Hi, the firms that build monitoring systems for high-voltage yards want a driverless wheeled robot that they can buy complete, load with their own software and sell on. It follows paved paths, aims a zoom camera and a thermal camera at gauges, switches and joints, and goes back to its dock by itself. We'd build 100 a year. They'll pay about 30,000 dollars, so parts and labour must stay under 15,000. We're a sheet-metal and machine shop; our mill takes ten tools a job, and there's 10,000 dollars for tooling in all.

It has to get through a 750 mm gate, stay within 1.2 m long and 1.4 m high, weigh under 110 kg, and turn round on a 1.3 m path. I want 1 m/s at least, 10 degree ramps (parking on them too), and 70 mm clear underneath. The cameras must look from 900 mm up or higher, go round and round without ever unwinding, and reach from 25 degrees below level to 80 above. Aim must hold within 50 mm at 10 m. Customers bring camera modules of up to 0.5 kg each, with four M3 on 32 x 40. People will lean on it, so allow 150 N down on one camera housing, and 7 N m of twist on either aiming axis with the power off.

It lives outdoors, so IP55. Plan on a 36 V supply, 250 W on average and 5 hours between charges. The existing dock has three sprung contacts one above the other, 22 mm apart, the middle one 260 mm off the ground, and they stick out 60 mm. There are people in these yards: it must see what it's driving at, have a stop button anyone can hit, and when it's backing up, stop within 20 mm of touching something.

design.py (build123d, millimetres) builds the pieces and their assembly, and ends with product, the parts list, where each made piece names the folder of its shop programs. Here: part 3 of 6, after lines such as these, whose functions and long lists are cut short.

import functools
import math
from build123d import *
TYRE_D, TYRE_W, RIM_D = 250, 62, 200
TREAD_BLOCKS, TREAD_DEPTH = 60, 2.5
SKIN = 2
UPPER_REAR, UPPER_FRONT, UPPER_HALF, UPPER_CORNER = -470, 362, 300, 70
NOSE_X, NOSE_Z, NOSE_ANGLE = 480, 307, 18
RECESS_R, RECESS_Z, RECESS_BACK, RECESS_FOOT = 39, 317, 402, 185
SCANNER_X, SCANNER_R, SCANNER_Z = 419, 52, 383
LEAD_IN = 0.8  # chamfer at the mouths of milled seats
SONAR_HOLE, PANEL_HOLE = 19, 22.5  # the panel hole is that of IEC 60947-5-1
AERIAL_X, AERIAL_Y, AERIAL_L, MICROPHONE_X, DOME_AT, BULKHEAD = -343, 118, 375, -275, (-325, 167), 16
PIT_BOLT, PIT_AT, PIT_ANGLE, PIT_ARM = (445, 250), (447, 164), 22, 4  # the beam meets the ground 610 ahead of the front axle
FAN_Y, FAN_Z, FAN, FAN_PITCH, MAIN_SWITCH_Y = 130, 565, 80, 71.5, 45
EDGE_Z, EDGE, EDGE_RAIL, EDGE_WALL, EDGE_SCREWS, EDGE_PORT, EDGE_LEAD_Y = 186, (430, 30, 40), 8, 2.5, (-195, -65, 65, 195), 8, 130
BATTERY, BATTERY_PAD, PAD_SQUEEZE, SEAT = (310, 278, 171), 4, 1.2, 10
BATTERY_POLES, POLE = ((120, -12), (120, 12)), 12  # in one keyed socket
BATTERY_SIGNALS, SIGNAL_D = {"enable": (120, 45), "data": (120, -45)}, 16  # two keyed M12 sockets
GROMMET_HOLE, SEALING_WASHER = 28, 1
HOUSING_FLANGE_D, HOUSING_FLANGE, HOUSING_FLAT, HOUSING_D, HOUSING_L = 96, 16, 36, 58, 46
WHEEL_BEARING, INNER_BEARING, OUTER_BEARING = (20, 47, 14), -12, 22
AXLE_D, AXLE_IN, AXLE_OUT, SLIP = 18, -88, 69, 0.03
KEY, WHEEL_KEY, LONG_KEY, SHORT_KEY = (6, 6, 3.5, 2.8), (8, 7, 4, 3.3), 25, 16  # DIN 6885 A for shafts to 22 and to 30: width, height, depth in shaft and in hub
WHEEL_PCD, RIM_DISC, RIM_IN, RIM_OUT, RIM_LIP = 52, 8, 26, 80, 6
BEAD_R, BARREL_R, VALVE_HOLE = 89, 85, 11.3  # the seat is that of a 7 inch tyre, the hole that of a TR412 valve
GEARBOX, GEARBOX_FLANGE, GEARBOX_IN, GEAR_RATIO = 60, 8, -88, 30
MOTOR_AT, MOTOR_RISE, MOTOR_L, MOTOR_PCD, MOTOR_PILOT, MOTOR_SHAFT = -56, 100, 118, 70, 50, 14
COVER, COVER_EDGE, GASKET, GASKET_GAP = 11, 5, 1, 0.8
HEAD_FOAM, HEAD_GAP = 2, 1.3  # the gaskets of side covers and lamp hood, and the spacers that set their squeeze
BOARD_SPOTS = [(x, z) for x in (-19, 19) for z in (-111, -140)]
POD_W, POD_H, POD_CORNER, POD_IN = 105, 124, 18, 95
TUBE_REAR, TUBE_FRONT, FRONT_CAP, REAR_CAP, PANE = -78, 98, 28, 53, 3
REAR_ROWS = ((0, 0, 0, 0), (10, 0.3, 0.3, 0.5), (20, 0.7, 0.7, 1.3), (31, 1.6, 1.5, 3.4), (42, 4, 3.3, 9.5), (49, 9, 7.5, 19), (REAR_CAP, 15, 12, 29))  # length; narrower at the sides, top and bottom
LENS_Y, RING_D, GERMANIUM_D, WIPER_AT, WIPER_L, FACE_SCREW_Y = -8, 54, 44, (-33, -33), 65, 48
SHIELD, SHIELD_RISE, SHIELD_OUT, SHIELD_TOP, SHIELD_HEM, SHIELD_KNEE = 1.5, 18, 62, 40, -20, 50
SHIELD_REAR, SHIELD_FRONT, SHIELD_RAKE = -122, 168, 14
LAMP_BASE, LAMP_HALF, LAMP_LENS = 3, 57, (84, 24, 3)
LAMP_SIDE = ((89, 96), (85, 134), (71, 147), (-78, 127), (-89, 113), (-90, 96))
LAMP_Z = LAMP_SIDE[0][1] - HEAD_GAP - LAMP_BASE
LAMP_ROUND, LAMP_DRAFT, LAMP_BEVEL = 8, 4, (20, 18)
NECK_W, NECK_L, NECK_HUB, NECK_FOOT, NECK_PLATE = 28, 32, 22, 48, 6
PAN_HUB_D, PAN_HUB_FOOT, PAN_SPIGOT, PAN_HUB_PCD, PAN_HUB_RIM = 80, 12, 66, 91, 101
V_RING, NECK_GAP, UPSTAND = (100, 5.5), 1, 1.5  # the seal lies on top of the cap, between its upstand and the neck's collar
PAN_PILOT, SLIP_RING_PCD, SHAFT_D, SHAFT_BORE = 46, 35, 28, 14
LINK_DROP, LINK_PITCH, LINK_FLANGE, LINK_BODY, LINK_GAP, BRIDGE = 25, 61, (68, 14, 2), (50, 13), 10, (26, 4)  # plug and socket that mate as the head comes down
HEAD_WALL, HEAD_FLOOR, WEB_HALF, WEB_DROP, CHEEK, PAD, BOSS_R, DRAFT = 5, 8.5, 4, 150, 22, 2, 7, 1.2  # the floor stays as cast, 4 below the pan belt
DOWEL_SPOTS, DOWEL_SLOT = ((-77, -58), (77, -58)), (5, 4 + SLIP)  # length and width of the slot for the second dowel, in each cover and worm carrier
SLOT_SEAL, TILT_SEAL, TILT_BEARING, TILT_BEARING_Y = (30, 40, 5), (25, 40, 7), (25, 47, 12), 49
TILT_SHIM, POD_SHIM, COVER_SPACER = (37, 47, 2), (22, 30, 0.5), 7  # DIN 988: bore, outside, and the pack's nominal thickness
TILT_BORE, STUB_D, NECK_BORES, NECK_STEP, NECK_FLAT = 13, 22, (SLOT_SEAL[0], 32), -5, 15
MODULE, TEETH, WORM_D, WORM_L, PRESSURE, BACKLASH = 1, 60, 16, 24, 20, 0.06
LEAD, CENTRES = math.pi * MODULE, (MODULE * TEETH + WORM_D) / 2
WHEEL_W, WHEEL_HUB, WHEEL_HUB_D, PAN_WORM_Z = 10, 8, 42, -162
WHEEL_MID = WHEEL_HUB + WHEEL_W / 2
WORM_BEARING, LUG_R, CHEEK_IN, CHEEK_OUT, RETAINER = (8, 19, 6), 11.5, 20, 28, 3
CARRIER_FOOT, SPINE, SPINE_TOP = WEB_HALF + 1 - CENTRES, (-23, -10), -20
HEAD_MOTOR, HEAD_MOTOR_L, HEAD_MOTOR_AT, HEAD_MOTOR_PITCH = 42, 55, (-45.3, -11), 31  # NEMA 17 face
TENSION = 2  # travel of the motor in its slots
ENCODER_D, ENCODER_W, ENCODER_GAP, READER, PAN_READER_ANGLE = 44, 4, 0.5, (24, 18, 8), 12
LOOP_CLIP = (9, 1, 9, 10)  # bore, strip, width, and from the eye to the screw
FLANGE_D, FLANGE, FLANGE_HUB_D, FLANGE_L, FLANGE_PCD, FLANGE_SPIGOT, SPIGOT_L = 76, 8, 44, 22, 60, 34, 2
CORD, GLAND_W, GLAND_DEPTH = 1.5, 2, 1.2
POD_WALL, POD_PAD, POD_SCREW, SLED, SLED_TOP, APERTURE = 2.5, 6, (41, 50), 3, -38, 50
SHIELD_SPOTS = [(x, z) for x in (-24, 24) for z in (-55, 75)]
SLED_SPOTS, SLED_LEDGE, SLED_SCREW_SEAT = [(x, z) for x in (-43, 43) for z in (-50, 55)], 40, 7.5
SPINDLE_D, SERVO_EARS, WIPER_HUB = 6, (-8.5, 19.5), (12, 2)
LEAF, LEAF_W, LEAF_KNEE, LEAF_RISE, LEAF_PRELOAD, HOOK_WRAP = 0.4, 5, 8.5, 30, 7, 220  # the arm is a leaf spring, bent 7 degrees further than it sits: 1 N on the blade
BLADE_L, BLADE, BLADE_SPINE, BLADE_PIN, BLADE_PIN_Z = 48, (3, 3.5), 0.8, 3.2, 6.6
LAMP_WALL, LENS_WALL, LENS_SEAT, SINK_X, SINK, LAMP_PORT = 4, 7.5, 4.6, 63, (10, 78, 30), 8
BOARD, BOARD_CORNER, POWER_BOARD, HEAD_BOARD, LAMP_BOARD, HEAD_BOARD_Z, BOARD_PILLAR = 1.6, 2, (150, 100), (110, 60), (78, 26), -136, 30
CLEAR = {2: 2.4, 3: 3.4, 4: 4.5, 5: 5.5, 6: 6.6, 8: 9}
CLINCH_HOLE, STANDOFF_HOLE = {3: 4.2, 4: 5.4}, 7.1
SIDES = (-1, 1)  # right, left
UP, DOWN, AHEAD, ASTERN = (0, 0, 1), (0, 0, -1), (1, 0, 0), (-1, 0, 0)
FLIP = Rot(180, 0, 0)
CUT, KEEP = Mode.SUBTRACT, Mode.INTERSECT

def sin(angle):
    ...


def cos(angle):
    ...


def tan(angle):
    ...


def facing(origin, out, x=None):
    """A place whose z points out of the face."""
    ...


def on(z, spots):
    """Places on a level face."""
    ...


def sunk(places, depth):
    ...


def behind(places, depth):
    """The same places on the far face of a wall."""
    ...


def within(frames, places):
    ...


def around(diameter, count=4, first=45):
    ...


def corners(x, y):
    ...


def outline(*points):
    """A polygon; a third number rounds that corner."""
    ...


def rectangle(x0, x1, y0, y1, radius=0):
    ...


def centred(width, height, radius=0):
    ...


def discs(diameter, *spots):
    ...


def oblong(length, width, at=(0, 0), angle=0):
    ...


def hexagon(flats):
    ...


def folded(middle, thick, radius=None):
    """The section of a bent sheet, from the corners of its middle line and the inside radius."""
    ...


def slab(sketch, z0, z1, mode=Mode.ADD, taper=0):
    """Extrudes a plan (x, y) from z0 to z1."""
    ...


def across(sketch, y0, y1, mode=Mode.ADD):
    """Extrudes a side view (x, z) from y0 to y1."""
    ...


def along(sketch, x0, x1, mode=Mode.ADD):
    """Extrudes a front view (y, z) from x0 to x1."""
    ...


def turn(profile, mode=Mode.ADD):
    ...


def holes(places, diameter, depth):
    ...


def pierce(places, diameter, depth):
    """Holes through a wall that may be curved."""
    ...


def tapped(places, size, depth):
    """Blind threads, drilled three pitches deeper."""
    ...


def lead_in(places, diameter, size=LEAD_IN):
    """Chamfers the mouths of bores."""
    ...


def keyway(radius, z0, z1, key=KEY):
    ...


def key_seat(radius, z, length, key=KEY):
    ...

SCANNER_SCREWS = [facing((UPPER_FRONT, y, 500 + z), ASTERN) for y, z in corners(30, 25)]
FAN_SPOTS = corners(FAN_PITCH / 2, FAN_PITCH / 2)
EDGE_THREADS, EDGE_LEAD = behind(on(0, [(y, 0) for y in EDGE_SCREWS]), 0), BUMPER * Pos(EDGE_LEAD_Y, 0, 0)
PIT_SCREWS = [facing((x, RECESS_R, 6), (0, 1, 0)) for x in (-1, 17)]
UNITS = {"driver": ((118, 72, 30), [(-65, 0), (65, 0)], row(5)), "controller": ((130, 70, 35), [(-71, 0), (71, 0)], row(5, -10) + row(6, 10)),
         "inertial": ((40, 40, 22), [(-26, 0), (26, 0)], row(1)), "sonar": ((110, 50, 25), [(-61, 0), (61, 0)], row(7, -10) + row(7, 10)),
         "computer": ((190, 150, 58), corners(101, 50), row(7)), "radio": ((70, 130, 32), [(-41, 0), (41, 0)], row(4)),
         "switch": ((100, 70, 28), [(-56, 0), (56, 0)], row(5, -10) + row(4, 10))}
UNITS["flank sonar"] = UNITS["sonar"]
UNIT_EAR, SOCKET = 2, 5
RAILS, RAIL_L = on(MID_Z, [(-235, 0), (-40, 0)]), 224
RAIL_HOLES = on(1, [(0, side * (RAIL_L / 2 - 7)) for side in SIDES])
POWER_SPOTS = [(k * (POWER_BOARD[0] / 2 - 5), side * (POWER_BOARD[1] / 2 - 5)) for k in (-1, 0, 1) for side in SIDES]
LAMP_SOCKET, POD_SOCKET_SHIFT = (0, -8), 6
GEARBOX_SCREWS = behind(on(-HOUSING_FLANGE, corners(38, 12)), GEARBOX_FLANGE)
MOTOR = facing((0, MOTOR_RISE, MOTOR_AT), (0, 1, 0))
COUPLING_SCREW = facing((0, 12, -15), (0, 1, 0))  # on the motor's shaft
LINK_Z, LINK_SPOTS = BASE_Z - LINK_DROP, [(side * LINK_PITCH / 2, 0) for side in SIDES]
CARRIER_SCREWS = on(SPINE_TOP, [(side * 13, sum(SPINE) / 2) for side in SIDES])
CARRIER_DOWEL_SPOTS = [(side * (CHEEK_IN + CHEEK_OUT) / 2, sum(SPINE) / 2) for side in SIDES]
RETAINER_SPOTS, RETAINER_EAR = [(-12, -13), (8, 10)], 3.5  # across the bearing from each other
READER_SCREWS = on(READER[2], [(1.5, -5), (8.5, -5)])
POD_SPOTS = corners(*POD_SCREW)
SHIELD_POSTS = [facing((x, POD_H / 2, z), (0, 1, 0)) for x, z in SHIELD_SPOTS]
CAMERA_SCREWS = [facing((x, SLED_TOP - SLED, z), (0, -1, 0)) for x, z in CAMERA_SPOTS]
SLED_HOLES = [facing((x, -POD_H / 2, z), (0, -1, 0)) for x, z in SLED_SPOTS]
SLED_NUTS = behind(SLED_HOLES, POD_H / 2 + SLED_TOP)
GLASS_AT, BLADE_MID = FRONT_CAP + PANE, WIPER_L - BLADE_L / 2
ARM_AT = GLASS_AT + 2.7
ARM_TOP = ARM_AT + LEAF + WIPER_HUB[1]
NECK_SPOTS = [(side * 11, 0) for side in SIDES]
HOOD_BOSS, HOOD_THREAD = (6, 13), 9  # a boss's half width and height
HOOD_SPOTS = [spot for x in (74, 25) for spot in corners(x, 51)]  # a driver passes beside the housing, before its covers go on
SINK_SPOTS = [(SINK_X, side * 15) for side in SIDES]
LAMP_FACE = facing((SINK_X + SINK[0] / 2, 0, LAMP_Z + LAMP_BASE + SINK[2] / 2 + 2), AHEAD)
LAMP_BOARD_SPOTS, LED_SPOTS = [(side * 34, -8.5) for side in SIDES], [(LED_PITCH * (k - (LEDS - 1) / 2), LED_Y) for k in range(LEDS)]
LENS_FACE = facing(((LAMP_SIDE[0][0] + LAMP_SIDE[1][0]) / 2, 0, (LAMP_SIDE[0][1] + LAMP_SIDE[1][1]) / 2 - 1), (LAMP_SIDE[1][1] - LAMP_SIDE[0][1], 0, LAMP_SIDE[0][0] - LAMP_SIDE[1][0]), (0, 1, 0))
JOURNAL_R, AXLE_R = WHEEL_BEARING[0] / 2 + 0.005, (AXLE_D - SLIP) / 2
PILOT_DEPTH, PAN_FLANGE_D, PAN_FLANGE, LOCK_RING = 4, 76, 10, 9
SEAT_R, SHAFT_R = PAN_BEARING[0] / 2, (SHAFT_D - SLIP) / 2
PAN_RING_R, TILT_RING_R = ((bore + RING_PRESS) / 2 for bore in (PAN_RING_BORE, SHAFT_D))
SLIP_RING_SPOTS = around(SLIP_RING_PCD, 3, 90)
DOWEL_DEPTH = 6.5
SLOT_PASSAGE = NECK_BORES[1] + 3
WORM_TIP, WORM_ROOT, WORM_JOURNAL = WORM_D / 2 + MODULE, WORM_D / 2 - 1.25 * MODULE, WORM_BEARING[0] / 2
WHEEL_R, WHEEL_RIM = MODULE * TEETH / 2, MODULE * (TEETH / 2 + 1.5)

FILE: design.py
WHEEL_SET_SCREW, WHEEL_HUB_WALL = facing((WHEEL_HUB_D / 2, 0, WHEEL_HUB / 2), AHEAD), (WHEEL_HUB_D - SHAFT_D) / 2  # it holds the pan wheel down; the tilt wheel has a circlip


def wheel_flank(z, side):
    """Root, middle and tip of a flank, z off the wheel's middle plane: what the worm's thread leaves as it rolls on the pitch circle."""
    def thread(x):
        reach = CENTRES - x
        return LEAD * math.atan2(z, reach) / math.tau + side * (LEAD / 4 + BACKLASH / 2 + (WORM_D / 2 - math.hypot(reach, z)) * tan(PRESSURE))

    def contact(x):
        y = (WHEEL_R - x) * 0.002 / (thread(x + 0.001) - thread(x - 0.001))
        return Vector(x, y).rotate(Axis.Z, math.degrees((thread(x) - y) / WHEEL_R))

    root = CENTRES - math.sqrt((WORM_TIP + 0.25 * MODULE) ** 2 - z ** 2)
    foot = contact(root)
    return foot.normalized() * root, contact((root + WHEEL_RIM) / 2), contact(WHEEL_RIM + 0.05)


def tooth_gap():
    sections = []
    for z in (k * (WHEEL_W + 0.4) / 4 for k in range(-2, 3)):
        rise, fall = (wheel_flank(z, side) for side in SIDES)
        with BuildSketch(Plane.XY.offset(WHEEL_MID + z)) as section:
            with BuildLine():
                ThreePointArc(*rise)
                Line(rise[2], fall[2])
                ThreePointArc(*fall[::-1])
                Line(fall[0], rise[0])
            make_face()
        sections.append(section.sketch)
    return loft(sections, mode=Mode.PRIVATE)


def make_worm_wheel():
    """A stock throated wheel, which meets the worm along lines on two teeth or more; a gap lies on each axis."""
    gap, top = tooth_gap(), WHEEL_HUB + WHEEL_W
    with BuildPart() as part:
        turn([(SHAFT_D / 2, 0, 0.3), (SHAFT_D / 2, top, 0.3), (WHEEL_RIM, top), (WHEEL_RIM, WHEEL_HUB), (WHEEL_HUB_D / 2, WHEEL_HUB), (WHEEL_HUB_D / 2, 0, 0.4)])
        with Locations((0, 0, WHEEL_MID)):
            Torus(CENTRES, WORM_D / 2 - MODULE, mode=CUT)
        with PolarLocations(0, TEETH):
            add(gap, mode=CUT)
        keyway(SHAFT_D / 2, 0, top, WHEEL_KEY)
        pierce([WHEEL_SET_SCREW], 4, WHEEL_HUB_WALL)
    return part.part


CARRIER_TOP = RETAINER_SPOTS[1][1] + RETAINER_EAR


def carrier_section(with_motor):
    back, ear = HEAD_MOTOR_AT[0] - HEAD_MOTOR / 2 if with_motor else SPINE[0], RETAINER_EAR - 0.1
    return outline((back, CARRIER_FOOT), (SPINE[1], CARRIER_FOOT), (SPINE[1], -LUG_R, 8.5), (LUG_R, -LUG_R, LUG_R - 0.5), (LUG_R, CARRIER_TOP, ear), (2, CARRIER_TOP, ear), (-6, LUG_R, 8.5), (back, LUG_R))


def motor_slot(width, y=0, z=0):
    """The motor slides in these to tension the belt."""
    return oblong(width + TENSION, width, (HEAD_MOTOR_AT[0] + y, HEAD_MOTOR_AT[1] + z))


def make_worm_carrier():
    face, (slotted, reamed) = facing((CHEEK_OUT, 0, 0), AHEAD), CARRIER_DOWEL_SPOTS
    with BuildPart() as part:
        along(carrier_section(True), CHEEK_IN, CHEEK_OUT)
        along(carrier_section(False), -CHEEK_OUT, -CHEEK_IN)
        along(rectangle(*SPINE, CARRIER_FOOT, SPINE_TOP), -CHEEK_IN, CHEEK_IN)
        holes([face], WORM_BEARING[1], CHEEK_OUT + CHEEK_IN + WORM_BEARING[2])
        holes([face], WORM_BEARING[1] - 3, 2 * CHEEK_OUT)
        lead_in([face], WORM_BEARING[1], LEAD_IN / 2)
        along(motor_slot(22.2) + [motor_slot(CLEAR[3], *spot) for spot in corners(HEAD_MOTOR_PITCH / 2, HEAD_MOTOR_PITCH / 2)], CHEEK_IN, CHEEK_OUT, CUT)
        holes(within([face], on(0, RETAINER_SPOTS)), 3, CHEEK_OUT - CHEEK_IN)
        holes(CARRIER_SCREWS, CLEAR[4], SPINE_TOP - CARRIER_FOOT)
        holes(behind(on(CARRIER_FOOT, [reamed]), 0), 4, DOWEL_DEPTH)
        slab(oblong(*DOWEL_SLOT, slotted), CARRIER_FOOT, CARRIER_FOOT + DOWEL_DEPTH, CUT)
    return part.part


def make_bearing_plate():
    """Takes the worm's thrust from the outer ring, through the shims."""
    (y, z), edge, ear = RETAINER_SPOTS[0], RETAINER_EAR + 1, RETAINER_EAR - 0.1
    with BuildPart() as part:
        slab(outline((y - edge, z - edge, 4), (y + edge, z - edge, 4), (y + 2 * edge, -LUG_R, 4), (LUG_R, -LUG_R, LUG_R - 0.5), (LUG_R, CARRIER_TOP, ear), (2, CARRIER_TOP, ear), (-LUG_R, LUG_R - 2, 8)) - discs(WORM_BEARING[1] - 5), 0, RETAINER)
        holes(on(RETAINER, RETAINER_SPOTS), CLEAR[3], RETAINER)
    return part.part


# ================================================================ tilt shaft and lamp
TILT_END, TILT_JOURNAL, STUB_AT = POD_IN + POD_PAD + 4, TILT_BEARING[0] / 2, POD_IN - FLANGE_L
TRACK_R, COLLAR_R, STUB_R = ((diameter - SLIP) / 2 for diameter in (*NECK_BORES, STUB_D))
TILT_RING_AT, TILT_WHEEL_AT = -CHEEK - PAD - (READER[2] - ENCODER_W) / 2, CENTRES - WHEEL_MID  # the shoulders on which they stop
RING_LEAD = 1  # the ring slides up to this taper, and is pressed only over its own width
COLLAR_AT = NECK_STEP - 0.6  # the cone that stops the shaft in the neck


def tilt_half(side, shoulder):
    """From the slot seal's track outward: seat of wheel or ring, bearing's journal, pod's stub."""
    at = abs(shoulder)
    seat = [(SHAFT_R, at)] if side > 0 else [(TILT_RING_R, at), (TILT_RING_R, at + ENCODER_W), (SHAFT_R, at + ENCODER_W + RING_LEAD)]
    half = [(TRACK_R, at, 0.4), *seat, (SHAFT_R, TILT_BEARING_Y, 0.5), (TILT_JOURNAL, TILT_BEARING_Y), (TILT_JOURNAL, STUB_AT, 0.7), (STUB_R, STUB_AT), (STUB_R, TILT_END, 0.8), (TILT_BORE / 2, TILT_END, 0.8)]
    return [(p[0], side * p[1], *p[2:]) for p in half]


TILT_SHAFT_PROFILE = tilt_half(1, TILT_WHEEL_AT)[::-1] + [(TRACK_R, NECK_W / 2), (COLLAR_R, NECK_W / 2, 0.5), (COLLAR_R, COLLAR_AT + 1), (TRACK_R, COLLAR_AT)] + tilt_half(-1, TILT_RING_AT)
TILT_KEY_AT, POD_KEY_AT = CENTRES - WHEEL_HUB / 2, POD_IN - FLANGE_L / 2 - 1
TILT_KEYS = ((STUB_D / 2, -POD_KEY_AT, KEY), (STUB_D / 2, POD_KEY_AT, KEY), (SHAFT_D / 2, TILT_KEY_AT, WHEEL_KEY))
TILT_PORTS = ((0, LAMP_PORT), (-40, 14))  # cable holes: place and diameter
NECK_GROOVES = [(bore - 2 * GLAND_DEPTH, side * 9.5 - GLAND_W / 2, side * 9.5 + GLAND_W / 2) for side, bore in zip(SIDES, NECK_BORES)]  # root diameter, from, to
WHEEL_CLIP, POD_CLIP = (26.6, 1.6, 1.5), (21, 1.3, 1.2)  # DIN 471 for shafts of 28 and 22: root, groove's width, ring's thickness
WHEEL_CLIP_AT, POD_CLIP_AT = TILT_WHEEL_AT + WHEEL_HUB + WHEEL_W, POD_IN + POD_PAD
CLIP_GROOVES = [(WHEEL_CLIP[0], WHEEL_CLIP_AT, WHEEL_CLIP_AT + WHEEL_CLIP[1])] + [(POD_CLIP[0], side * POD_CLIP_AT, side * (POD_CLIP_AT + POD_CLIP[1])) for side in SIDES]
NECK_FLAT_L = 8


def make_tilt_shaft():
    with BuildPart() as part:
        turn(TILT_SHAFT_PROFILE)
        for radius, z, key in TILT_KEYS:
            key_seat(radius, z, SHORT_KEY, key)
        for root, z0, z1 in NECK_GROOVES + CLIP_GROOVES:
            slab(discs(SLOT_PASSAGE) - discs(root), z0, z1, CUT)
        for z, diameter in TILT_PORTS:
            across(discs(diameter, (0, z)), 0, SHAFT_D, CUT)
        slab(rectangle(-SHAFT_D, -NECK_FLAT, -COLLAR_R, COLLAR_R), -NECK_FLAT_L / 2, NECK_FLAT_L / 2, CUT)  # the neck's set screw bears here
    return part.part


FLANGE_PROFILE = [(STUB_D / 2, -FLANGE_L, 0.4), (STUB_D / 2, SPIGOT_L), (FLANGE_SPIGOT / 2 - SLIP, SPIGOT_L, 0.5), (FLANGE_SPIGOT / 2 - SLIP, 0), (FLANGE_D / 2, 0, 0.5), (FLANGE_D / 2, -FLANGE, 1), (FLANGE_HUB_D / 2, -FLANGE), (FLANGE_HUB_D / 2, -FLANGE_L, 1)]
FLANGE_SCREWS = behind(on(0, around(FLANGE_PCD)), FLANGE)
FLANGE_SET_SCREW = facing((0, FLANGE_HUB_D / 2, 7 - FLANGE_L), (0, 1, 0))  # over the key
FLANGE_WALL = (FLANGE_HUB_D - STUB_D) / 2 - KEY[3]


def make_pod_flange():
    """Stops on the shaft's shoulder; a circlip inside the pod keeps it there, on shims that are chosen on the bench to leave it 0.1 to 0.2 of play."""
    with BuildPart() as part:
        turn(FLANGE_PROFILE)
        keyway(STUB_D / 2, -FLANGE_L, SPIGOT_L)
        holes(FLANGE_SCREWS, CLEAR[5], FLANGE)
        pierce([FLANGE_SET_SCREW], 5, FLANGE_WALL)
    return part.part


NECK_SET_SCREW, NECK_MOUTH = facing((NECK_HUB, 0, 0), AHEAD), facing((0, NECK_W / 2, 0), (0, 1, 0))
NECK_SEAT = NECK_W / 2 - NECK_STEP

def make_lamp_neck():
    """Its bore is stepped, so the leading O-ring passes the cross holes untouched"""
    foot, (small, large) = LAMP_Z - NECK_PLATE, NECK_BORES
    with BuildPart() as part:
        stem = outline((-NECK_L / 2, 0), (NECK_L / 2, 0), (NECK_L / 2, foot, 7.5), (NECK_FOOT / 2, foot), (NECK_FOOT / 2, LAMP_Z), (-NECK_FOOT / 2, LAMP_Z), (-NECK_FOOT / 2, foot), (-NECK_L / 2, foot, 7.5))
        with BuildSketch(mode=Mode.PRIVATE) as side:
            add(stem + discs(2 * NECK_HUB))
            fillet([side.vertices().sort_by_distance((s * NECK_L / 2, NECK_HUB * 0.7, 0))[0] for s in SIDES], 8)
        across(side.sketch - discs(small), -NECK_W / 2, NECK_W / 2)
        holes([NECK_MOUTH], large, NECK_SEAT)
        lead_in([NECK_MOUTH], large)
        lead_in(sunk([NECK_MOUTH], NECK_SEAT), small)
        holes([Pos(0, 0, LAMP_Z)], LAMP_PORT, LAMP_Z)
        tapped(on(LAMP_Z, NECK_SPOTS), 4, 9)
        pierce([NECK_SET_SCREW], 5, NECK_HUB - large / 2)
    return part.part


def lamp_plan(inset=0):
    return rectangle(LAMP_SIDE[-1][0] + inset, LAMP_SIDE[0][0] - inset, inset - LAMP_HALF, LAMP_HALF - inset, 14 - inset)


def make_lamp_base():
    with BuildPart() as part:
        slab(lamp_plan(), LAMP_Z, LAMP_Z + LAMP_BASE)
        holes(on(LAMP_Z + LAMP_BASE, NECK_SPOTS + HOOD_SPOTS + SINK_SPOTS), CLEAR[4], LAMP_BASE)
        holes([Pos(0, 0, LAMP_Z + LAMP_BASE)], LAMP_PORT, LAMP_BASE)
    return part.part


def hood_bosses(half):
    """One round each screw. All run out into the side wall, and the four in the corners into the end wall too"""
    return [rectangle(x - math.copysign(half, x), x + math.copysign(20 if k < 4 else half, x), y - math.copysign(half, y), y + math.copysign(20, y), 5) for k, (x, y) in enumerate(HOOD_SPOTS)]


def make_lamp_gasket():
    """Soft, so that the thin base stays flat between its screws; it holds their spacers"""
    inside = lamp_plan(LAMP_WALL + 1) - hood_bosses(HOOD_BOSS[0] + 1)
    with BuildPart() as part:
        slab(lamp_plan(0.3) - inside, 0, HEAD_FOAM)
        holes(on(HEAD_FOAM, HOOD_SPOTS), COVER_SPACER - 0.3, HEAD_FOAM)
    return part.part


def make_lamp_sink():
    """Leads the LED board's heat into the base"""
    foot = LAMP_Z + LAMP_BASE
    with BuildPart() as part:
        slab(rectangle(SINK_X - SINK[0] / 2, SINK_X + SINK[0] / 2, -SINK[1] / 2, SINK[1] / 2), foot, foot + SINK[2])
        tapped(behind(on(foot, SINK_SPOTS), 0), 4, 9)
        holes(within([LAMP_FACE], on(0, LAMP_BOARD_SPOTS)), 3, SINK[0])
        holes(within([LAMP_FACE], on(0, [LAMP_SOCKET])), LAMP_PORT, SINK[0])
    return part.part


def lamp_body(inset):
    """Side view, drafted plan, and a bevel along each edge of the sloping roof."""
    (a, b, c, d, e, f), foot, half = LAMP_SIDE, LAMP_SIDE[0][1], LAMP_HALF - inset
    beyond = lambda p, q: (2 * p[0] - q[0], 2 * p[1] - q[1])
    side = outline(beyond(a, b), *[(*p, LAMP_ROUND) for p in (b, c, d, e)], beyond(f, e))
    (wide, deep), slope = LAMP_BEVEL, math.degrees(math.atan2(c[1] - d[1], c[0] - d[0]))
    roof = outline((-half, -LAMP_Z), (half, -LAMP_Z), (half, -deep - inset / 2), (half - 2 * wide, deep - inset / 2), (2 * wide - half, deep - inset / 2), (-half, -deep - inset / 2))
    with BuildPart() as part:
        across(offset(side, -inset, mode=Mode.PRIVATE) if inset else side, -half, half)
        slab(lamp_plan(inset), foot, c[1], KEEP, taper=LAMP_DRAFT)
        extrude(Pos(c[0], 0, c[1]) * Rot(0, -slope, 0) * (Plane.YZ * roof), a[0] - f[0], both=True, mode=KEEP)
    return part.part


def lamp_hollow():
    """Inside the wall, behind the lens's seat and round the bosses"""
    foot = LAMP_SIDE[0][1]
    with BuildPart() as part:
        add(lamp_body(LAMP_WALL))
        extrude(LENS_FACE * Pos(0, 0, -LENS_WALL) * centred(2 * LAMP_HALF, LAMP_Z), LENS_WALL, mode=CUT)
        for boss in hood_bosses(HOOD_BOSS[0]):
            slab(boss, foot, foot + HOOD_BOSS[1], CUT)
    return part.part


def lens_openings():
    """The seat and the window, each with its depth."""
    length, height, _ = LAMP_LENS
    return (centred(length + 0.4, height + 0.4, 4), LENS_SEAT), (centred(length - 5, height - 5, 4), LENS_WALL + 1)


def make_lamp_hood():
    with BuildPart() as part:
        add(lamp_body(0))
        add(lamp_hollow(), mode=CUT)
        tapped(behind(on(LAMP_SIDE[0][1], HOOD_SPOTS), 0), 4, HOOD_THREAD)
        for shape, depth in lens_openings():
            extrude(LENS_FACE * Pos(0, 0, -depth) * shape, depth + 1, mode=CUT)
    return part.part


def make_lamp_lens():
    with BuildPart() as part:
        slab(centred(*LAMP_LENS[:2], 4), -LAMP_LENS[2], 0)
    return part.part


# ================================================================ camera pods; z along the line of sight, y up
def pod_shape(inset=0):
    return centred(POD_W - 2 * inset, POD_H - 2 * inset, POD_CORNER - inset)


def pod_room(inset=POD_WALL):
    """The hollow, round the four corner bosses."""
    x, y = POD_SCREW
    return pod_shape(inset) - [rectangle(i * (x - 5.5), i * (x + 30), j * (y - 5.5), j * (y + 30), 5) for i, j in corners(1, 1)]


def tube_section():
    """One extrusion for both pods: pads for the flange and the sunshield, ledges for the sled."""
    wall, roof = POD_W / 2 - POD_WALL, POD_H / 2 - POD_WALL
    with BuildSketch() as sketch:
        add(pod_shape() - pod_room())
        for side in SIDES:
            add(rectangle(side * (wall + 1), side * (POD_W / 2 - POD_PAD), SLED_TOP + 0.2, 30))
            add(rectangle(side * (wall + 1), side * SLED_LEDGE, -POD_SCREW[1], SLED_TOP - SLED))
            add(rectangle(side * (SHIELD_SPOTS[0][0] - 5), side * (SHIELD_SPOTS[0][0] + 5), POD_H / 2 - POD_PAD, roof + 1))
    return sketch.sketch


GLAND_AT = SPIGOT_L + 0.2
POD_SEATS = ((FLANGE_SPIGOT, GLAND_AT), (STUB_D + 2 * GLAND_DEPTH, GLAND_AT + GLAND_W), (STUB_D + 0.5, POD_PAD + 1))  # spigot, O-ring, shaft: diameter and depth
SHIM_SEAT = (POD_SHIM[1] + 2, POD_PAD - POD_SHIM[2])  # spot face inside the pad: diameter, and distance from the milled flank


def pod_tube(side):
    flank = facing((-side * POD_W / 2, 0, 0), (-side, 0, 0))
    with BuildPart() as part:
        slab(tube_section(), TUBE_REAR, TUBE_FRONT)
        for diameter, depth in POD_SEATS:
            holes([flank], diameter, depth)
        holes(sunk([flank], SHIM_SEAT[1]), SHIM_SEAT[0], POD_PAD)
        lead_in([flank], FLANGE_SPIGOT, LEAD_IN / 2)
        holes(SLED_HOLES, CLEAR[3], POD_H / 2 + SLED_TOP - SLED)
        holes(SLED_HOLES, 6, SLED_SCREW_SEAT)
        holes(within([flank], on(0, around(FLANGE_PCD))), 5, POD_PAD + 1)
        holes(SHIELD_POSTS, 4, POD_PAD + 1)
        tapped(on(TUBE_FRONT, POD_SPOTS) + behind(on(TUBE_REAR, POD_SPOTS), 0), 4, 12)
    return part.part


def make_right_pod_tube():
    return pod_tube(-1)


def make_left_pod_tube():
    return pod_tube(1)


def make_pod_gasket():
    with BuildPart() as part:
        slab(pod_shape(0.3) - pod_room(POD_WALL + 1.5), 0, GASKET)
        holes(on(GASKET, POD_SPOTS), CLEAR[4], GASKET)
    return part.part


CAP_FLOOR, SERVO_POCKET, SPINDLE_ROOM, CAP_SCREW_SEAT = 6, 5, 14, 12
SERVO_SCREWS = behind(on(0, [(0, y) for y in SERVO_EARS]), 2)


def front_cap_room():
    """The hollow, round the wiper's block"""
    x, y = WIPER_AT
    with BuildSketch() as room:
        add(pod_room(POD_WALL + 1.5) - rectangle(-POD_W, x + 9, -POD_H, y + 28, 3))
        offset(amount=-5.5)
        offset(amount=5.5)
    return room.sketch


def servo_pocket():
    x, y = WIPER_AT
    return rectangle(x - 6.5, x + 6.5, y - 6.5, y + 17.5, 3.2)


def make_front_cap():
    x, y = WIPER_AT
    with BuildPart() as part:
        slab(pod_shape(), 0, FRONT_CAP)
        slab(front_cap_room(), 0, FRONT_CAP - CAP_FLOOR, CUT)
        holes([Pos(0, LENS_Y, FRONT_CAP)], APERTURE - 2, FRONT_CAP)
        slab(servo_pocket(), 0, SERVO_POCKET, CUT)
        holes([Pos(x, y, 0) * FLIP], 10, SPINDLE_ROOM)
        holes([Pos(x, y, FRONT_CAP)], SPINDLE_D, FRONT_CAP)
        lead_in([Pos(x, y, SPINDLE_ROOM) * FLIP], SPINDLE_D, LEAD_IN / 2)
        holes([Pos(0, FACE_SCREW_Y, FRONT_CAP)], 3, CAP_FLOOR)
        tapped(within([Pos(x, y, 2)], SERVO_SCREWS), 2, 7)
        holes(on(FRONT_CAP, POD_SPOTS), CLEAR[4], FRONT_CAP)
        holes(on(FRONT_CAP, POD_SPOTS), 8, FRONT_CAP - CAP_SCREW_SEAT)
    return part.part


REAR_WALL, REAR_SEAT = 4, 16


def rear_dome(inset):
    sections = []
    for z, side, top, bottom in REAR_ROWS:
        shape = rectangle(side + inset - POD_W / 2, POD_W / 2 - side - inset, top + inset - POD_H / 2, POD_H / 2 - bottom - inset, POD_CORNER - inset)
        sections.append((Pos(0, 0, z * (1 - inset / REAR_CAP)) * shape).face())
    return loft(sections, mode=Mode.PRIVATE)


def rear_cap_hollow(stock=0):
    """Inside the wall, round the four corner bosses."""
    x, y = POD_SCREW
    with BuildPart() as part:
        add(rear_dome(REAR_WALL))
        if stock:
            slab(pod_shape(REAR_WALL), 0, -stock)
        for i, j in corners(1, 1):
            slab(rectangle(i * (x - 8), i * (x + 30), j * (y - 8), j * (y + 30), 8), REAR_CAP, -stock, CUT, taper=1.5)
    return part.part


def make_rear_cap():
    """From its joint face rearward; y points down."""
    with BuildPart() as part:
        add(rear_dome(0))
        add(rear_cap_hollow(), mode=CUT)
        holes(on(REAR_CAP, POD_SPOTS), CLEAR[4], REAR_CAP)
        holes(on(REAR_CAP, POD_SPOTS), 7.5, REAR_CAP - REAR_SEAT)
    return part.part


def make_camera_sled():
    """Slides in on the tube's ledges, and four screws pull it down on them"""
    half, (x, _) = POD_W / 2 - POD_WALL - 0.2, WIPER_AT
    with BuildPart() as part:
        across(rectangle(-half, half, TUBE_REAR + 1, TUBE_FRONT - 1) - rectangle(x - 9, x + 9, TUBE_FRONT - 28, TUBE_FRONT + 9, 3) - rectangle(-30, 30, TUBE_REAR + 20, 5, 8), SLED_TOP - SLED, SLED_TOP)
        holes(CAMERA_SCREWS, CLEAR[3], SLED)
        holes(SLED_NUTS, CLINCH_HOLE[3], SLED)
    return part.part


def pane_shape():
    """A key passes the four small holes to the cap's screws, which are captive under it"""
    return pod_shape(1) - discs(SPINDLE_D + 2, WIPER_AT) - discs(4, *POD_SPOTS)


def make_thermal_face():
    with BuildPart() as part:
        slab(pane_shape() - discs(RING_D + 0.3, (0, LENS_Y)) - discs(CLEAR[3], (0, FACE_SCREW_Y)), 0, PANE)
    return part.part


WINDOW_RING_PROFILE = [(GERMANIUM_D / 2 - 2, 0), (GERMANIUM_D / 2 - 2, 0.9), (GERMANIUM_D / 2 + 0.1, 0.9), (GERMANIUM_D / 2 + 0.1, PANE), (RING_D / 2, PANE, 0.3), (RING_D / 2, 0)]


def make_window_ring():
    with BuildPart() as part:
        turn(WINDOW_RING_PROFILE)
    return part.part


def sunshield(side):
    top, knee = POD_H / 2 + SHIELD_RISE + SHIELD / 2, SHIELD_KNEE
    line = [(SHIELD_OUT, SHIELD_HEM), (SHIELD_OUT, knee), (SHIELD_TOP, top), (-SHIELD_TOP, top), (3 - SHIELD_OUT, knee + 4)]
    with BuildPart() as part:
        slab(folded([(side * x, y) for x, y in line], SHIELD, 3), SHIELD_REAR, SHIELD_FRONT)
        for end, rake in ((SHIELD_FRONT, -SHIELD_RAKE), (SHIELD_REAR, SHIELD_RAKE)):
            along(outline((SHIELD_HEM, end), (knee - 5, end), (SHIELD_HEM, end + rake)), side * (SHIELD_OUT - 2), side * (SHIELD_OUT + 2), CUT)
        holes(sunk(SHIELD_POSTS, -SHIELD_RISE - SHIELD), CLEAR[4], SHIELD)
    return part.part


def make_right_sunshield():
    return sunshield(-1)


def make_left_sunshield():
    return sunshield(1)


SPINDLE_R, SPLINE_D, SPLINE_AT, ARM_FLAT = SPINDLE_D / 2 - 0.025, 4.8, SERVO_POCKET + 4, 2.3
SPINDLE_PROFILE = [(SPLINE_D / 2, SPLINE_AT), (SPLINE_D / 2, SPLINE_AT + 3.5), (0, SPLINE_AT + 3.5), (0, ARM_TOP - 0.2), (SPINDLE_R, ARM_TOP - 0.2, 0.3), (SPINDLE_R, SPINDLE_ROOM - 0.2), (4, SPINDLE_ROOM - 0.2), (4, SPLINE_AT)]
SPINDLE_GROOVE = (4.2, FRONT_CAP - 7, FRONT_CAP - 5.5)
SPLINE_SCREW = facing((4, 0, SPLINE_AT + 2), AHEAD)


def make_wiper_spindle():
    with BuildPart() as part:
        turn(SPINDLE_PROFILE)
        slab(discs(SPINDLE_D) - discs(SPINDLE_GROOVE[0]), *SPINDLE_GROOVE[1:], CUT)
        for side in SIDES:
            slab(rectangle(-4, 4, side * ARM_FLAT, side * 4), ARM_AT, ARM_TOP, CUT)
        tapped([Pos(0, 0, ARM_TOP - 0.2)], 3, 7.5)
        pierce([SPLINE_SCREW], 2, 1)
    return part.part


def wiper_eye():
    """Fits the spindle's two flats."""
    return discs(WIPER_HUB[0]) - (discs(SPINDLE_D + 0.2) & centred(8, 2 * ARM_FLAT + 0.15))


def make_wiper_arm():
    """A cranked leaf spring, as it sits; its hook snaps over the blade's pin and presses on the blade's middle."""
    pin_z, hook = GLASS_AT + BLADE_PIN_Z - ARM_AT, BLADE_PIN / 2 + LEAF
    level, end = pin_z + hook - LEAF / 2, 90 - HOOK_WRAP
    line = [(SPINDLE_D - 2, LEAF / 2), (LEAF_KNEE, LEAF / 2), (LEAF_KNEE + (level - LEAF / 2) / tan(LEAF_RISE), level), (BLADE_MID, level)]
    with BuildSketch(mode=Mode.PRIVATE) as curl:
        add(discs(2 * hook) - discs(BLADE_PIN))
        add(outline((0, 0), (0, 2 * hook), (-2 * hook, 2 * hook), (3 * hook * cos(end), 3 * hook * sin(end))), mode=CUT)
    with BuildPart() as part:
        slab(wiper_eye(), 0, LEAF)
        across(folded(line, LEAF, 4 * LEAF) + Pos(BLADE_MID, pin_z) * curl.sketch, -LEAF_W / 2, LEAF_W / 2)
    return part.part


def make_wiper_hub():
    """Clamps the arm's eye on the spindle's shoulder."""
    with BuildPart() as part:
        slab(wiper_eye(), 0, WIPER_HUB[1])
    return part.part


# ================================================================ circuit boards, bare
def bare_board(size, spots):
    with BuildPart() as part:
        slab(centred(*size, BOARD_CORNER), 0, BOARD)
        holes(on(BOARD, spots), 3.2, BOARD)
    return part.part


HEAD_BOARD_SPOTS = [(x, HEAD_BOARD_Z - y) for x, y in BOARD_SPOTS]


def make_power_board():
    return bare_board(POWER_BOARD, POWER_SPOTS)


def make_head_board():
    return bare_board(HEAD_BOARD, HEAD_BOARD_SPOTS)


def make_lamp_board():
    return bare_board(LAMP_BOARD, LAMP_BOARD_SPOTS)


# ================================================================ standard parts
CAP_HEADS = {2: (3.8, 1.5), 3: (5.5, 2.5), 4: (7, 3), 5: (8.5, 4), 6: (10, 5), 8: (13, 6)}  # head and key
BUTTON_HEADS = {3: (5.7, 1.65, 2), 4: (7.6, 2.2, 2.5), 5: (9.5, 2.75, 3), 6: (10.5, 3.3, 4)}
NUTS = {"ISO4032 M4": (4, 7, 3.2), "ISO4035 M16x1.5": (16, 24, 8), "ISO10511 M4": (4, 7, 3.2, 5), "ISO7040 M8": (8, 13, 6.5, 9.2)}


@functools.cache
def make_screw(name):
    standard, size, length = name.replace(" M", "x").split("x")
    size, length = int(size), int(length)
    with BuildPart() as part:
        turn([(0, -length), (0, 0), (size / 2, 0), (size / 2, -length, size / 10)])
        if standard == "ISO4762":
            (head, key), top = CAP_HEADS[size], size
            turn([(0, 0), (0, top), (head / 2, top, size / 10), (head / 2, 0)])
        elif standard == "ISO7380":
            head, top, key = BUTTON_HEADS[size]
            turn([(0, 0), (0, top), (key * 0.62, top), (head * 0.4, top * 0.6), (head / 2, top * 0.15), (head / 2, 0)])
        elif standard == "ISO10642":
            top, key = 0, BUTTON_HEADS[size][2]
            turn([(0, -1.12 * size), (0, 0), (1.12 * size, 0)])
        elif standard == "ISO4017":
            top, key = {6: 4, 8: 5.3}[size], 0
            slab(hexagon(CAP_HEADS[size][0]), 0, top)
        else:
            top, key = 0, size / 2
        if key:
            slab(hexagon(key), top - 0.4 * size, top, CUT)
    return part.part


def make_nut(size, flats, height):
    with BuildPart() as part:
        slab(hexagon(flats) - discs(size), 0, height)
    return part.part


def make_lock_nut(size, flats, body, height):
    with BuildPart() as part:
        slab(hexagon(flats), 0, body)
        turn([(0, body), (0, height), (0.47 * flats, height, size / 10), (0.47 * flats, body)])
        slab(discs(size), 0, height, CUT)
    return part.part


def make_clinch_nut(size):
    body, height = {3: (6.3, 1.5), 4: (7.9, 2)}[size]
    with BuildPart() as part:
        turn([(size / 2, -0.9), (size / 2, height), (body / 2, height), (body / 2, 0), (CLINCH_HOLE[size] / 2, 0), (CLINCH_HOLE[size] / 2, -0.9)])
    return part.part


def make_sleeve(bore, outside, z0, z1):
    with BuildPart() as part:
        slab(discs(outside) - discs(bore) if bore else discs(outside), z0, z1)
    return part.part


def make_pillar(size, length, stud):
    """A hexagon spacer with a stud below and a thread above."""
    with BuildPart() as part:
        slab(hexagon(CAP_HEADS[size][0]), 0, length)
        slab(discs(size), -stud, 0)
        slab(discs(size), length - 12, length, CUT)
    return part.part


def make_inner_ring(bore, outside, width):
    return make_sleeve(bore, bore + 0.32 * (outside - bore), 0, width)


def make_outer_ring(bore, outside, width):
    """With balls and seals."""
    inside = (bore + 0.32 * (outside - bore)) / 2 + 0.3
    with BuildPart() as part:
        turn([(inside, 0), (inside, width), (outside / 2, width, 0.3), (outside / 2, 0, 0.3)])
    return part.part


def make_lip_seal(shaft, outside, width):
    lip, rim = shaft / 2 - 0.2, outside / 2 + 0.15  # the press allowance of DIN 3760
    with BuildPart() as part:
        turn([(lip, 2), (lip + 1.2, width), (rim, width), (rim, 0, 0.4), (rim - 1.5, 0), (rim - 1.5, width - 1.5), (lip + 2.4, width - 1.5), (lip + 1.6, 1), (lip + 0.6, 1)])
    return part.part


def make_v_ring():
    """Pressed on the pan hub, under its flange. The lip runs on top of the cap and points outward, so the weather shuts it."""
    r, (case, height) = PAN_HUB_D / 2, V_RING
    with BuildPart() as part:
        turn([(r - 0.3, 2.6), (r - 0.3, height), (case / 2, height), (case / 2, 2), (case / 2 - 0.8, 2), (case / 2 - 0.8, 4.2), (r + 4.5, 4.2), (r + 4, 3.4), (r + 8.4, 0.5), (r + 7.8, -0.3), (r + 2.8, 2.6)])
    return part.part


def make_shim(bore, outside, thick):
    return make_sleeve(bore + 0.2, outside - 0.2, 0, thick)


def make_shaft_clip(root, _, thick):
    """Smaller when free than the groove's root, which it grips."""
    with BuildPart() as part:
        slab(discs(root + 6, (0, -0.6)) - discs(root - 0.2) - rectangle(-1.5, 1.5, 0, root), 0, thick)
    return part.part


def make_circlip(groove, bore, thick):
    with BuildPart() as part:
        slab(discs(groove - 0.1) - discs(bore - 6, (0, 0.8)) - rectangle(-5, 5, 0, groove), 0, thick)
    return part.part


def make_o_ring(bore, cord):
    with BuildPart() as part:
        Torus((bore + cord) / 2, cord / 2)
    return part.part


def make_key(length, key=KEY):
    width, height, depth, _ = key
    with BuildPart() as part:
        across(oblong(length - 0.2, width, angle=90), -depth, height - depth)
    return part.part


def make_loop_clip():
    bore, strip, width, reach = LOOP_CLIP
    eye = (reach, bore / 2 + strip)
    with BuildPart() as part:
        across(rectangle(-width / 2, reach, 0, 2 * strip) + discs(bore + 2 * strip, eye) - discs(bore, eye), -width / 2, width / 2)
        holes([Pos(0, 0, 2 * strip)], CLEAR[3], 2 * strip)
    return part.part


def make_grommet(wall):
    rim = GROMMET_HOLE / 2
    with BuildPart() as part:
        turn([(rim - 3, -wall - 3, 1), (rim - 3, 2, 1), (rim + 2, 2, 1), (rim + 2, 0), (rim, 0), (rim, -wall), (rim + 1, -wall), (rim - 0.5, -wall - 3)])
    return part.part


# ================================================================ bought units
def make_tyre():
    """It slides on the rim from the inner side, and its beads grip their seats."""
    middle, half, crown, bead = (RIM_IN + RIM_OUT) / 2, TYRE_W / 2, TYRE_D / 2, (RIM_OUT - RIM_IN) / 2 - RIM_LIP
    wall = [(BEAD_R - 0.7, bead - 6), (BEAD_R - 0.7, bead), (RIM_D / 2 + 0.5, bead), (RIM_D / 2 + 2, half, 5), (crown, half, 13)]
    inside = [(crown - 8, half - 7, 6), (RIM_D / 2 + 5, half - 7, 3), (RIM_D / 2 + 2, bead - 6)]
    mirrored = lambda side: [(p[0], -p[1], *p[2:]) for p in side[::-1]]
    with BuildPart() as part:
        revolve(Pos(0, 0, middle) * (Plane.XZ * outline(*wall, *mirrored(wall), *mirrored(inside), *inside)), Axis.Z)
        for z in (-16, -5.5, 5.5, 16):
            slab(discs(TYRE_D + 2) - discs(TYRE_D - 2 * TREAD_DEPTH), middle + z - 1.2, middle + z + 1.2, CUT)
        with Locations((0, 0, middle)), PolarLocations(crown, TREAD_BLOCKS):
            Box(2 * TREAD_DEPTH + 0.6, 2.4, TYRE_W, mode=CUT)
    return part.part


def make_valve():
    """Pulled through the rim once the first bead has passed its hole"""
    neck, wall = VALVE_HOLE / 2 + 1.3, BEAD_R - BARREL_R
    with BuildPart() as part:
        turn([(0, -wall - 22), (0, 5), (9, 5, 1.5), (9, -0.2), (neck, -0.2), (neck, -wall), (7.5, -wall - 1), (5, -wall - 11), (4.5, -wall - 11), (4.5, -wall - 22, 1)])
    return part.part


MOTOR_SPOTS = around(MOTOR_PCD)


def make_gearbox():
    face = -HOUSING_FLANGE
    with BuildPart() as part:
        slab(centred(92, GEARBOX, 10), face - GEARBOX_FLANGE, face)
        slab(discs(41.95), face, face + 3)
        slab(centred(GEARBOX, GEARBOX, 6), GEARBOX_IN, face - GEARBOX_FLANGE)
        extrude(MOTOR * discs(GEARBOX - 4), GEARBOX / 2 - MOTOR_RISE)
        extrude(MOTOR * centred(GEARBOX, GEARBOX, 5), -22)
        slab(discs(30.4), GEARBOX_IN, face + 3, CUT)
        holes([MOTOR], 24.4, MOTOR_RISE - 14)
        holes([MOTOR], MOTOR_PILOT + 0.05, 3.5)
        holes(within([MOTOR], on(0, MOTOR_SPOTS)), 5, 14)
        holes(GEARBOX_SCREWS, CLEAR[5], GEARBOX_FLANGE)
        holes(sunk([MOTOR * COUPLING_SCREW], -GEARBOX / 2), 7, GEARBOX / 2 + 2)
    return part.part


def make_gearbox_output():
    with BuildPart() as part:
        turn([(AXLE_D / 2, GEARBOX_IN - 1, 0.5), (AXLE_D / 2, INNER_BEARING - 0.6), (JOURNAL_R + 0.2, INNER_BEARING - 0.6), (JOURNAL_R + 0.2, INNER_BEARING), (13, INNER_BEARING), (15, INNER_BEARING - 2), (15, GEARBOX_IN - 1)])
        keyway(AXLE_D / 2, GEARBOX_IN - 1, 0)
    return part.part


def make_gearbox_input():
    with BuildPart() as part:
        slab(discs(24), 15.5 - MOTOR_RISE, -5)
        slab(discs(MOTOR_SHAFT), -31, 0, CUT)
        pierce([COUPLING_SCREW], 5, 5)
    return part.part


def make_wheel_motor():
    """Stator, then brake and encoder under the end cap"""
    body = centred(GEARBOX, GEARBOX, 5) - [rectangle(i * 19.5, i * 40, j * 19.5, j * 40, 5) for i, j in corners(1, 1)]
    with BuildPart() as part:
        slab(centred(GEARBOX, GEARBOX, 5), 0, 8)
        slab(discs(MOTOR_PILOT), -3, 0)
        slab(body, 8, MOTOR_L - 22)
        slab(discs(GEARBOX - 3), MOTOR_L - 22, MOTOR_L)
        slab(discs(MOTOR_SHAFT + 0.4), -3, MOTOR_L - 8, CUT)
        slab(discs(31), 14, 62, CUT)
        holes(on(8, MOTOR_SPOTS), CLEAR[5], 8)
    return part.part


def make_wheel_rotor():
    with BuildPart() as part:
        slab(discs(MOTOR_SHAFT), -30, MOTOR_L - 9)
        slab(discs(30), 14.5, 61.5)
    return part.part


def make_battery():
    (length, width, height), (x, y) = BATTERY, BATTERY_POLES[1]
    with BuildPart() as part:
        slab(centred(length, width, 6), 0, height)
        slab(rectangle(x - 9, x + 9, -2 * y, 2 * y, 3), height, height + POLE)
        slab(discs(SIGNAL_D, *BATTERY_SIGNALS.values()), height, height + POLE)
    return part.part


def make_unit(kind):
    """A cased unit on its mounting plate, with cooling ribs"""
    (length, width, height), spots, plugs = UNITS[kind]
    with BuildPart() as part:
        slab(centred(length + 24, width, 4), 0, UNIT_EAR)
        slab(centred(length, width, 3), UNIT_EAR, height)
        for k in range(1, int(width // 10)):
            slab(rectangle(6 - length / 2, length / 2 - 6, 10 * k - width / 2 - 2, 10 * k - width / 2 + 2), height - 3, height, CUT)
        for x, y in plugs:
            slab(rectangle(x - 6, x + 6, y - 6, y + 6, 1) + rectangle(x - 1.5, x + 1.5, y, y + 7), height - 3, height + SOCKET)
        holes(on(UNIT_EAR, spots), CLEAR[4], UNIT_EAR)
    return part.part


def make_rail():
    """Top-hat rail 35 x 7.5, EN 60715"""
    with BuildPart() as part:
        across(folded([(-17.5, 7), (-13, 7), (-13, 0.5), (13, 0.5), (13, 7), (17.5, 7)], 1, 0.5), -RAIL_L / 2, RAIL_L / 2)
        holes(RAIL_HOLES, CLEAR[4], 1)
    return part.part


# rail, place on it, width, height
RAIL_UNITS = {"fuse": (0, -90, 18, 76), "bus": (0, -62.5, 36, 76), "relay": (0, -32.5, 23, 86), "24 V": (0, 0, 40, 86), "12 V": (0, 37, 32, 86), "terminals": (0, 66.5, 26, 76), "charge": (0, 89, 18, 76),
              "contactor": (1, -75, 45, 80), "chopper": (1, -25, 45, 80)}
RAIL_UNIT_HALF = 45


def make_rail_unit(kind):
    width, height = RAIL_UNITS[kind][2:]
    side = [(14.5, 4), (RAIL_UNIT_HALF, 4), (RAIL_UNIT_HALF, height - 20), (23, height - 20), (23, height)]
    hook = [(17.5, 7.5), (17.5, 6.5), (14.5, 6.5)]
    with BuildPart() as part:
        across(outline(*hook, *side, *[(-x, z) for x, z in (hook + side)[::-1]]), -width / 2, width / 2)
    return part.part


def make_sonar():
    with BuildPart() as part:
        turn([(0, -24), (0, 6), (8, 6, 1), (8.5, 3), (12, 2), (12, 0), (SONAR_HOLE / 2 + 0.3, 0), (SONAR_HOLE / 2 + 0.3, -24, 1)])
    return part.part


def make_edge_rail():
    with BuildPart() as part:
        slab(centred(*EDGE[:2]), 0, EDGE_RAIL)
        holes(EDGE_THREADS, 4, EDGE_RAIL)
    return part.part


def make_contact_edge():
    """A hollow rubber nose with capped ends. Its contacts open after 5 mm, and it gives 15 more under 150 N"""
    length, height, depth = EDGE
    with BuildPart() as part:
        for inset, mode in ((0, Mode.ADD), (EDGE_WALL, CUT)):
            half, foot, nose = height / 2 - inset, EDGE_RAIL + inset, depth - inset
            along(outline((-half, foot), (half, foot), (half, nose, half - 1), (-half, nose, half - 1)), inset - length / 2, length / 2 - inset, mode)
    return part.part


def make_panel_unit(head, reach, stem=None):
    """A button, lamp or socket for a 22 mm hole."""
    front = [(0, reach), (head / 2, reach, 3), (head / 2, reach - 9), (stem / 2, reach - 9), (stem / 2, 6), (14, 6, 1), (14, 0)] if stem else [(0, reach), (head / 2, reach, 2), (head / 2, 0)]
    with BuildPart() as part:
        turn([(0, -42), *front, (11, 0), (11, -16), (10, -16), (10, -42, 1)])
    return part.part


def make_bulkhead():
    with BuildPart() as part:
        turn([(0, -16), (0, 28), (5, 28), (5, 18), (10, 18, 2), (11, 8), (15, 6), (15, 0), (BULKHEAD / 2, 0), (BULKHEAD / 2, -16, 1)])
    return part.part


def make_aerial():
    with BuildPart() as part:
        turn([(0, 29), (0, AERIAL_L), (7.5, AERIAL_L, 1), (7.5, AERIAL_L - 18), (7, AERIAL_L - 18), (7, 18), (5, 18), (5, 29)])
    return part.part


def make_microphone():
    with BuildPart() as part:
        turn([(0, 29), (0, 210), (12, 210, 4), (12, 140, 2), (4, 140), (4, 110), (6.5, 34), (6.5, 18), (5, 18), (5, 29)])
    return part.part


def make_dome():
    with BuildPart() as part:
        revolve(Plane.XZ * outline((0, -16), (0, 46), (35, 46, 10), (35, 3, 4), (24, 3), (24, 0), (BULKHEAD / 2, 0), (BULKHEAD / 2, -16)), Axis.Z)
    return part.part


def make_fan():
    with BuildPart() as part:
        slab(centred(FAN, FAN, 4) - discs(FAN - 4), 0, 25)
        slab(discs(32), 2, 25)
        slab(centred(FAN - 2, 4) + centred(4, FAN - 2), 23, 25)
        with Locations((0, 0, 12)), PolarLocations(25, 7):
            Box(22, 20, 1.2, rotation=(35, 0, 0))
        holes(on(25, FAN_SPOTS), 4, 25)
    return part.part


def make_louvre():
    with BuildPart() as part:
        slab(centred(FAN + 6, FAN + 6, 6), 0, 8)
        for k in range(-3, 4):
            slab(rectangle(-29, 29, 9 * k - 2.5, 9 * k + 2.5, 2), 0, 8, CUT)
        holes(on(8, FAN_SPOTS), CLEAR[4], 8)
    return part.part

def make_scanner():
    """Hung upside down: end cap, conical window, body."""
    back = UPPER_FRONT + SKIN
    nose = lambda radius: rectangle(back, SCANNER_X, -radius, radius) + (discs(2 * radius, (SCANNER_X, 0)) & rectangle(SCANNER_X, NOSE_X, -radius, radius))
    with BuildPart() as part:
        slab(nose(SCANNER_R + 2), SCANNER_Z, SCANNER_Z + 20)
        fillet(part.edges().group_by(Axis.Z)[-1], 4)
        with Locations((SCANNER_X, 0, SCANNER_Z + 47)):
            Cone(39, 47, 54)
        slab(rectangle(back, back + 22, -SCANNER_R + 6, SCANNER_R - 6), SCANNER_Z + 10, SCANNER_Z + 74)
        slab(nose(SCANNER_R), SCANNER_Z + 74, SCANNER_Z + 162)
        holes(sunk(SCANNER_SCREWS, SKIN), 5, 10)
    return part.part


def make_pit_sensor():
    """It looks out of its front face, ahead and down."""
    with BuildPart() as part:
        across(centred(56, 42, 3), -30, 30)
        for z in (-8, 15):
            across(rectangle(-22, 24, z - 3, z + 3), -30, -27, CUT)
        across(centred(46, 18, 8).moved(Pos(0, 6)), 30, RECESS_R - PIT_ARM)
        holes([facing((28, side * 13, 0), AHEAD) for side in SIDES], 18, 2)
        holes(sunk(PIT_SCREWS, PIT_ARM), 4, 10)
    return part.part


def make_lock_ring():
    with BuildPart() as part:
        turn([(SEAT_R, 0), (SEAT_R, LOCK_RING), (28, LOCK_RING, 0.5), (28, 1), (24, 1), (24, 0)])
        holes(on(LOCK_RING, around(49)), 4, 5)
    return part.part


def make_slip_ring():
    with BuildPart() as part:
        turn([(0, -8), (0, 18), (4.2, 18), (4.2, 28), (11, 28), (11, 0), (22, 0), (22, -2.5), (11, -2.5), (11, -8)])
        holes(on(0, SLIP_RING_SPOTS), CLEAR[3], 2.5)
    return part.part


def make_head_plug():
    (length, width, thick), (body, deep) = LINK_FLANGE, LINK_BODY
    with BuildPart() as part:
        slab(centred(length, width, 3) - discs(CLEAR[3], *LINK_SPOTS), -thick, 0)
        slab(centred(body, deep, 2), 0, 8)
        slab(centred(body - 4, deep - 4, 2), -LINK_GAP, -thick)
    return part.part


def make_head_socket():
    (length, width, thick), (body, deep) = LINK_FLANGE, LINK_BODY
    with BuildPart() as part:
        slab(centred(length, width, 3) - discs(CLEAR[3], *LINK_SPOTS), 0, thick)
        slab(centred(body, deep, 2), -LINK_GAP, LINK_GAP + thick - 0.5)
        slab(centred(body - 3.9, deep - 3.9, 2), 2 * thick - 0.5, LINK_GAP + thick, CUT)
    return part.part


def make_reader():
    """It reads with the end of its thin tongue"""
    length, width, height = READER
    with BuildPart() as part:
        slab(rectangle(-2, length / 2, -width / 2, width / 2, 1), 0, height)
        slab(rectangle(-length / 2, 0, -7, 7, 1), height / 2 - 1.5, height / 2 + 1.5)
        holes(READER_SCREWS, CLEAR[3], height)
    return part.part
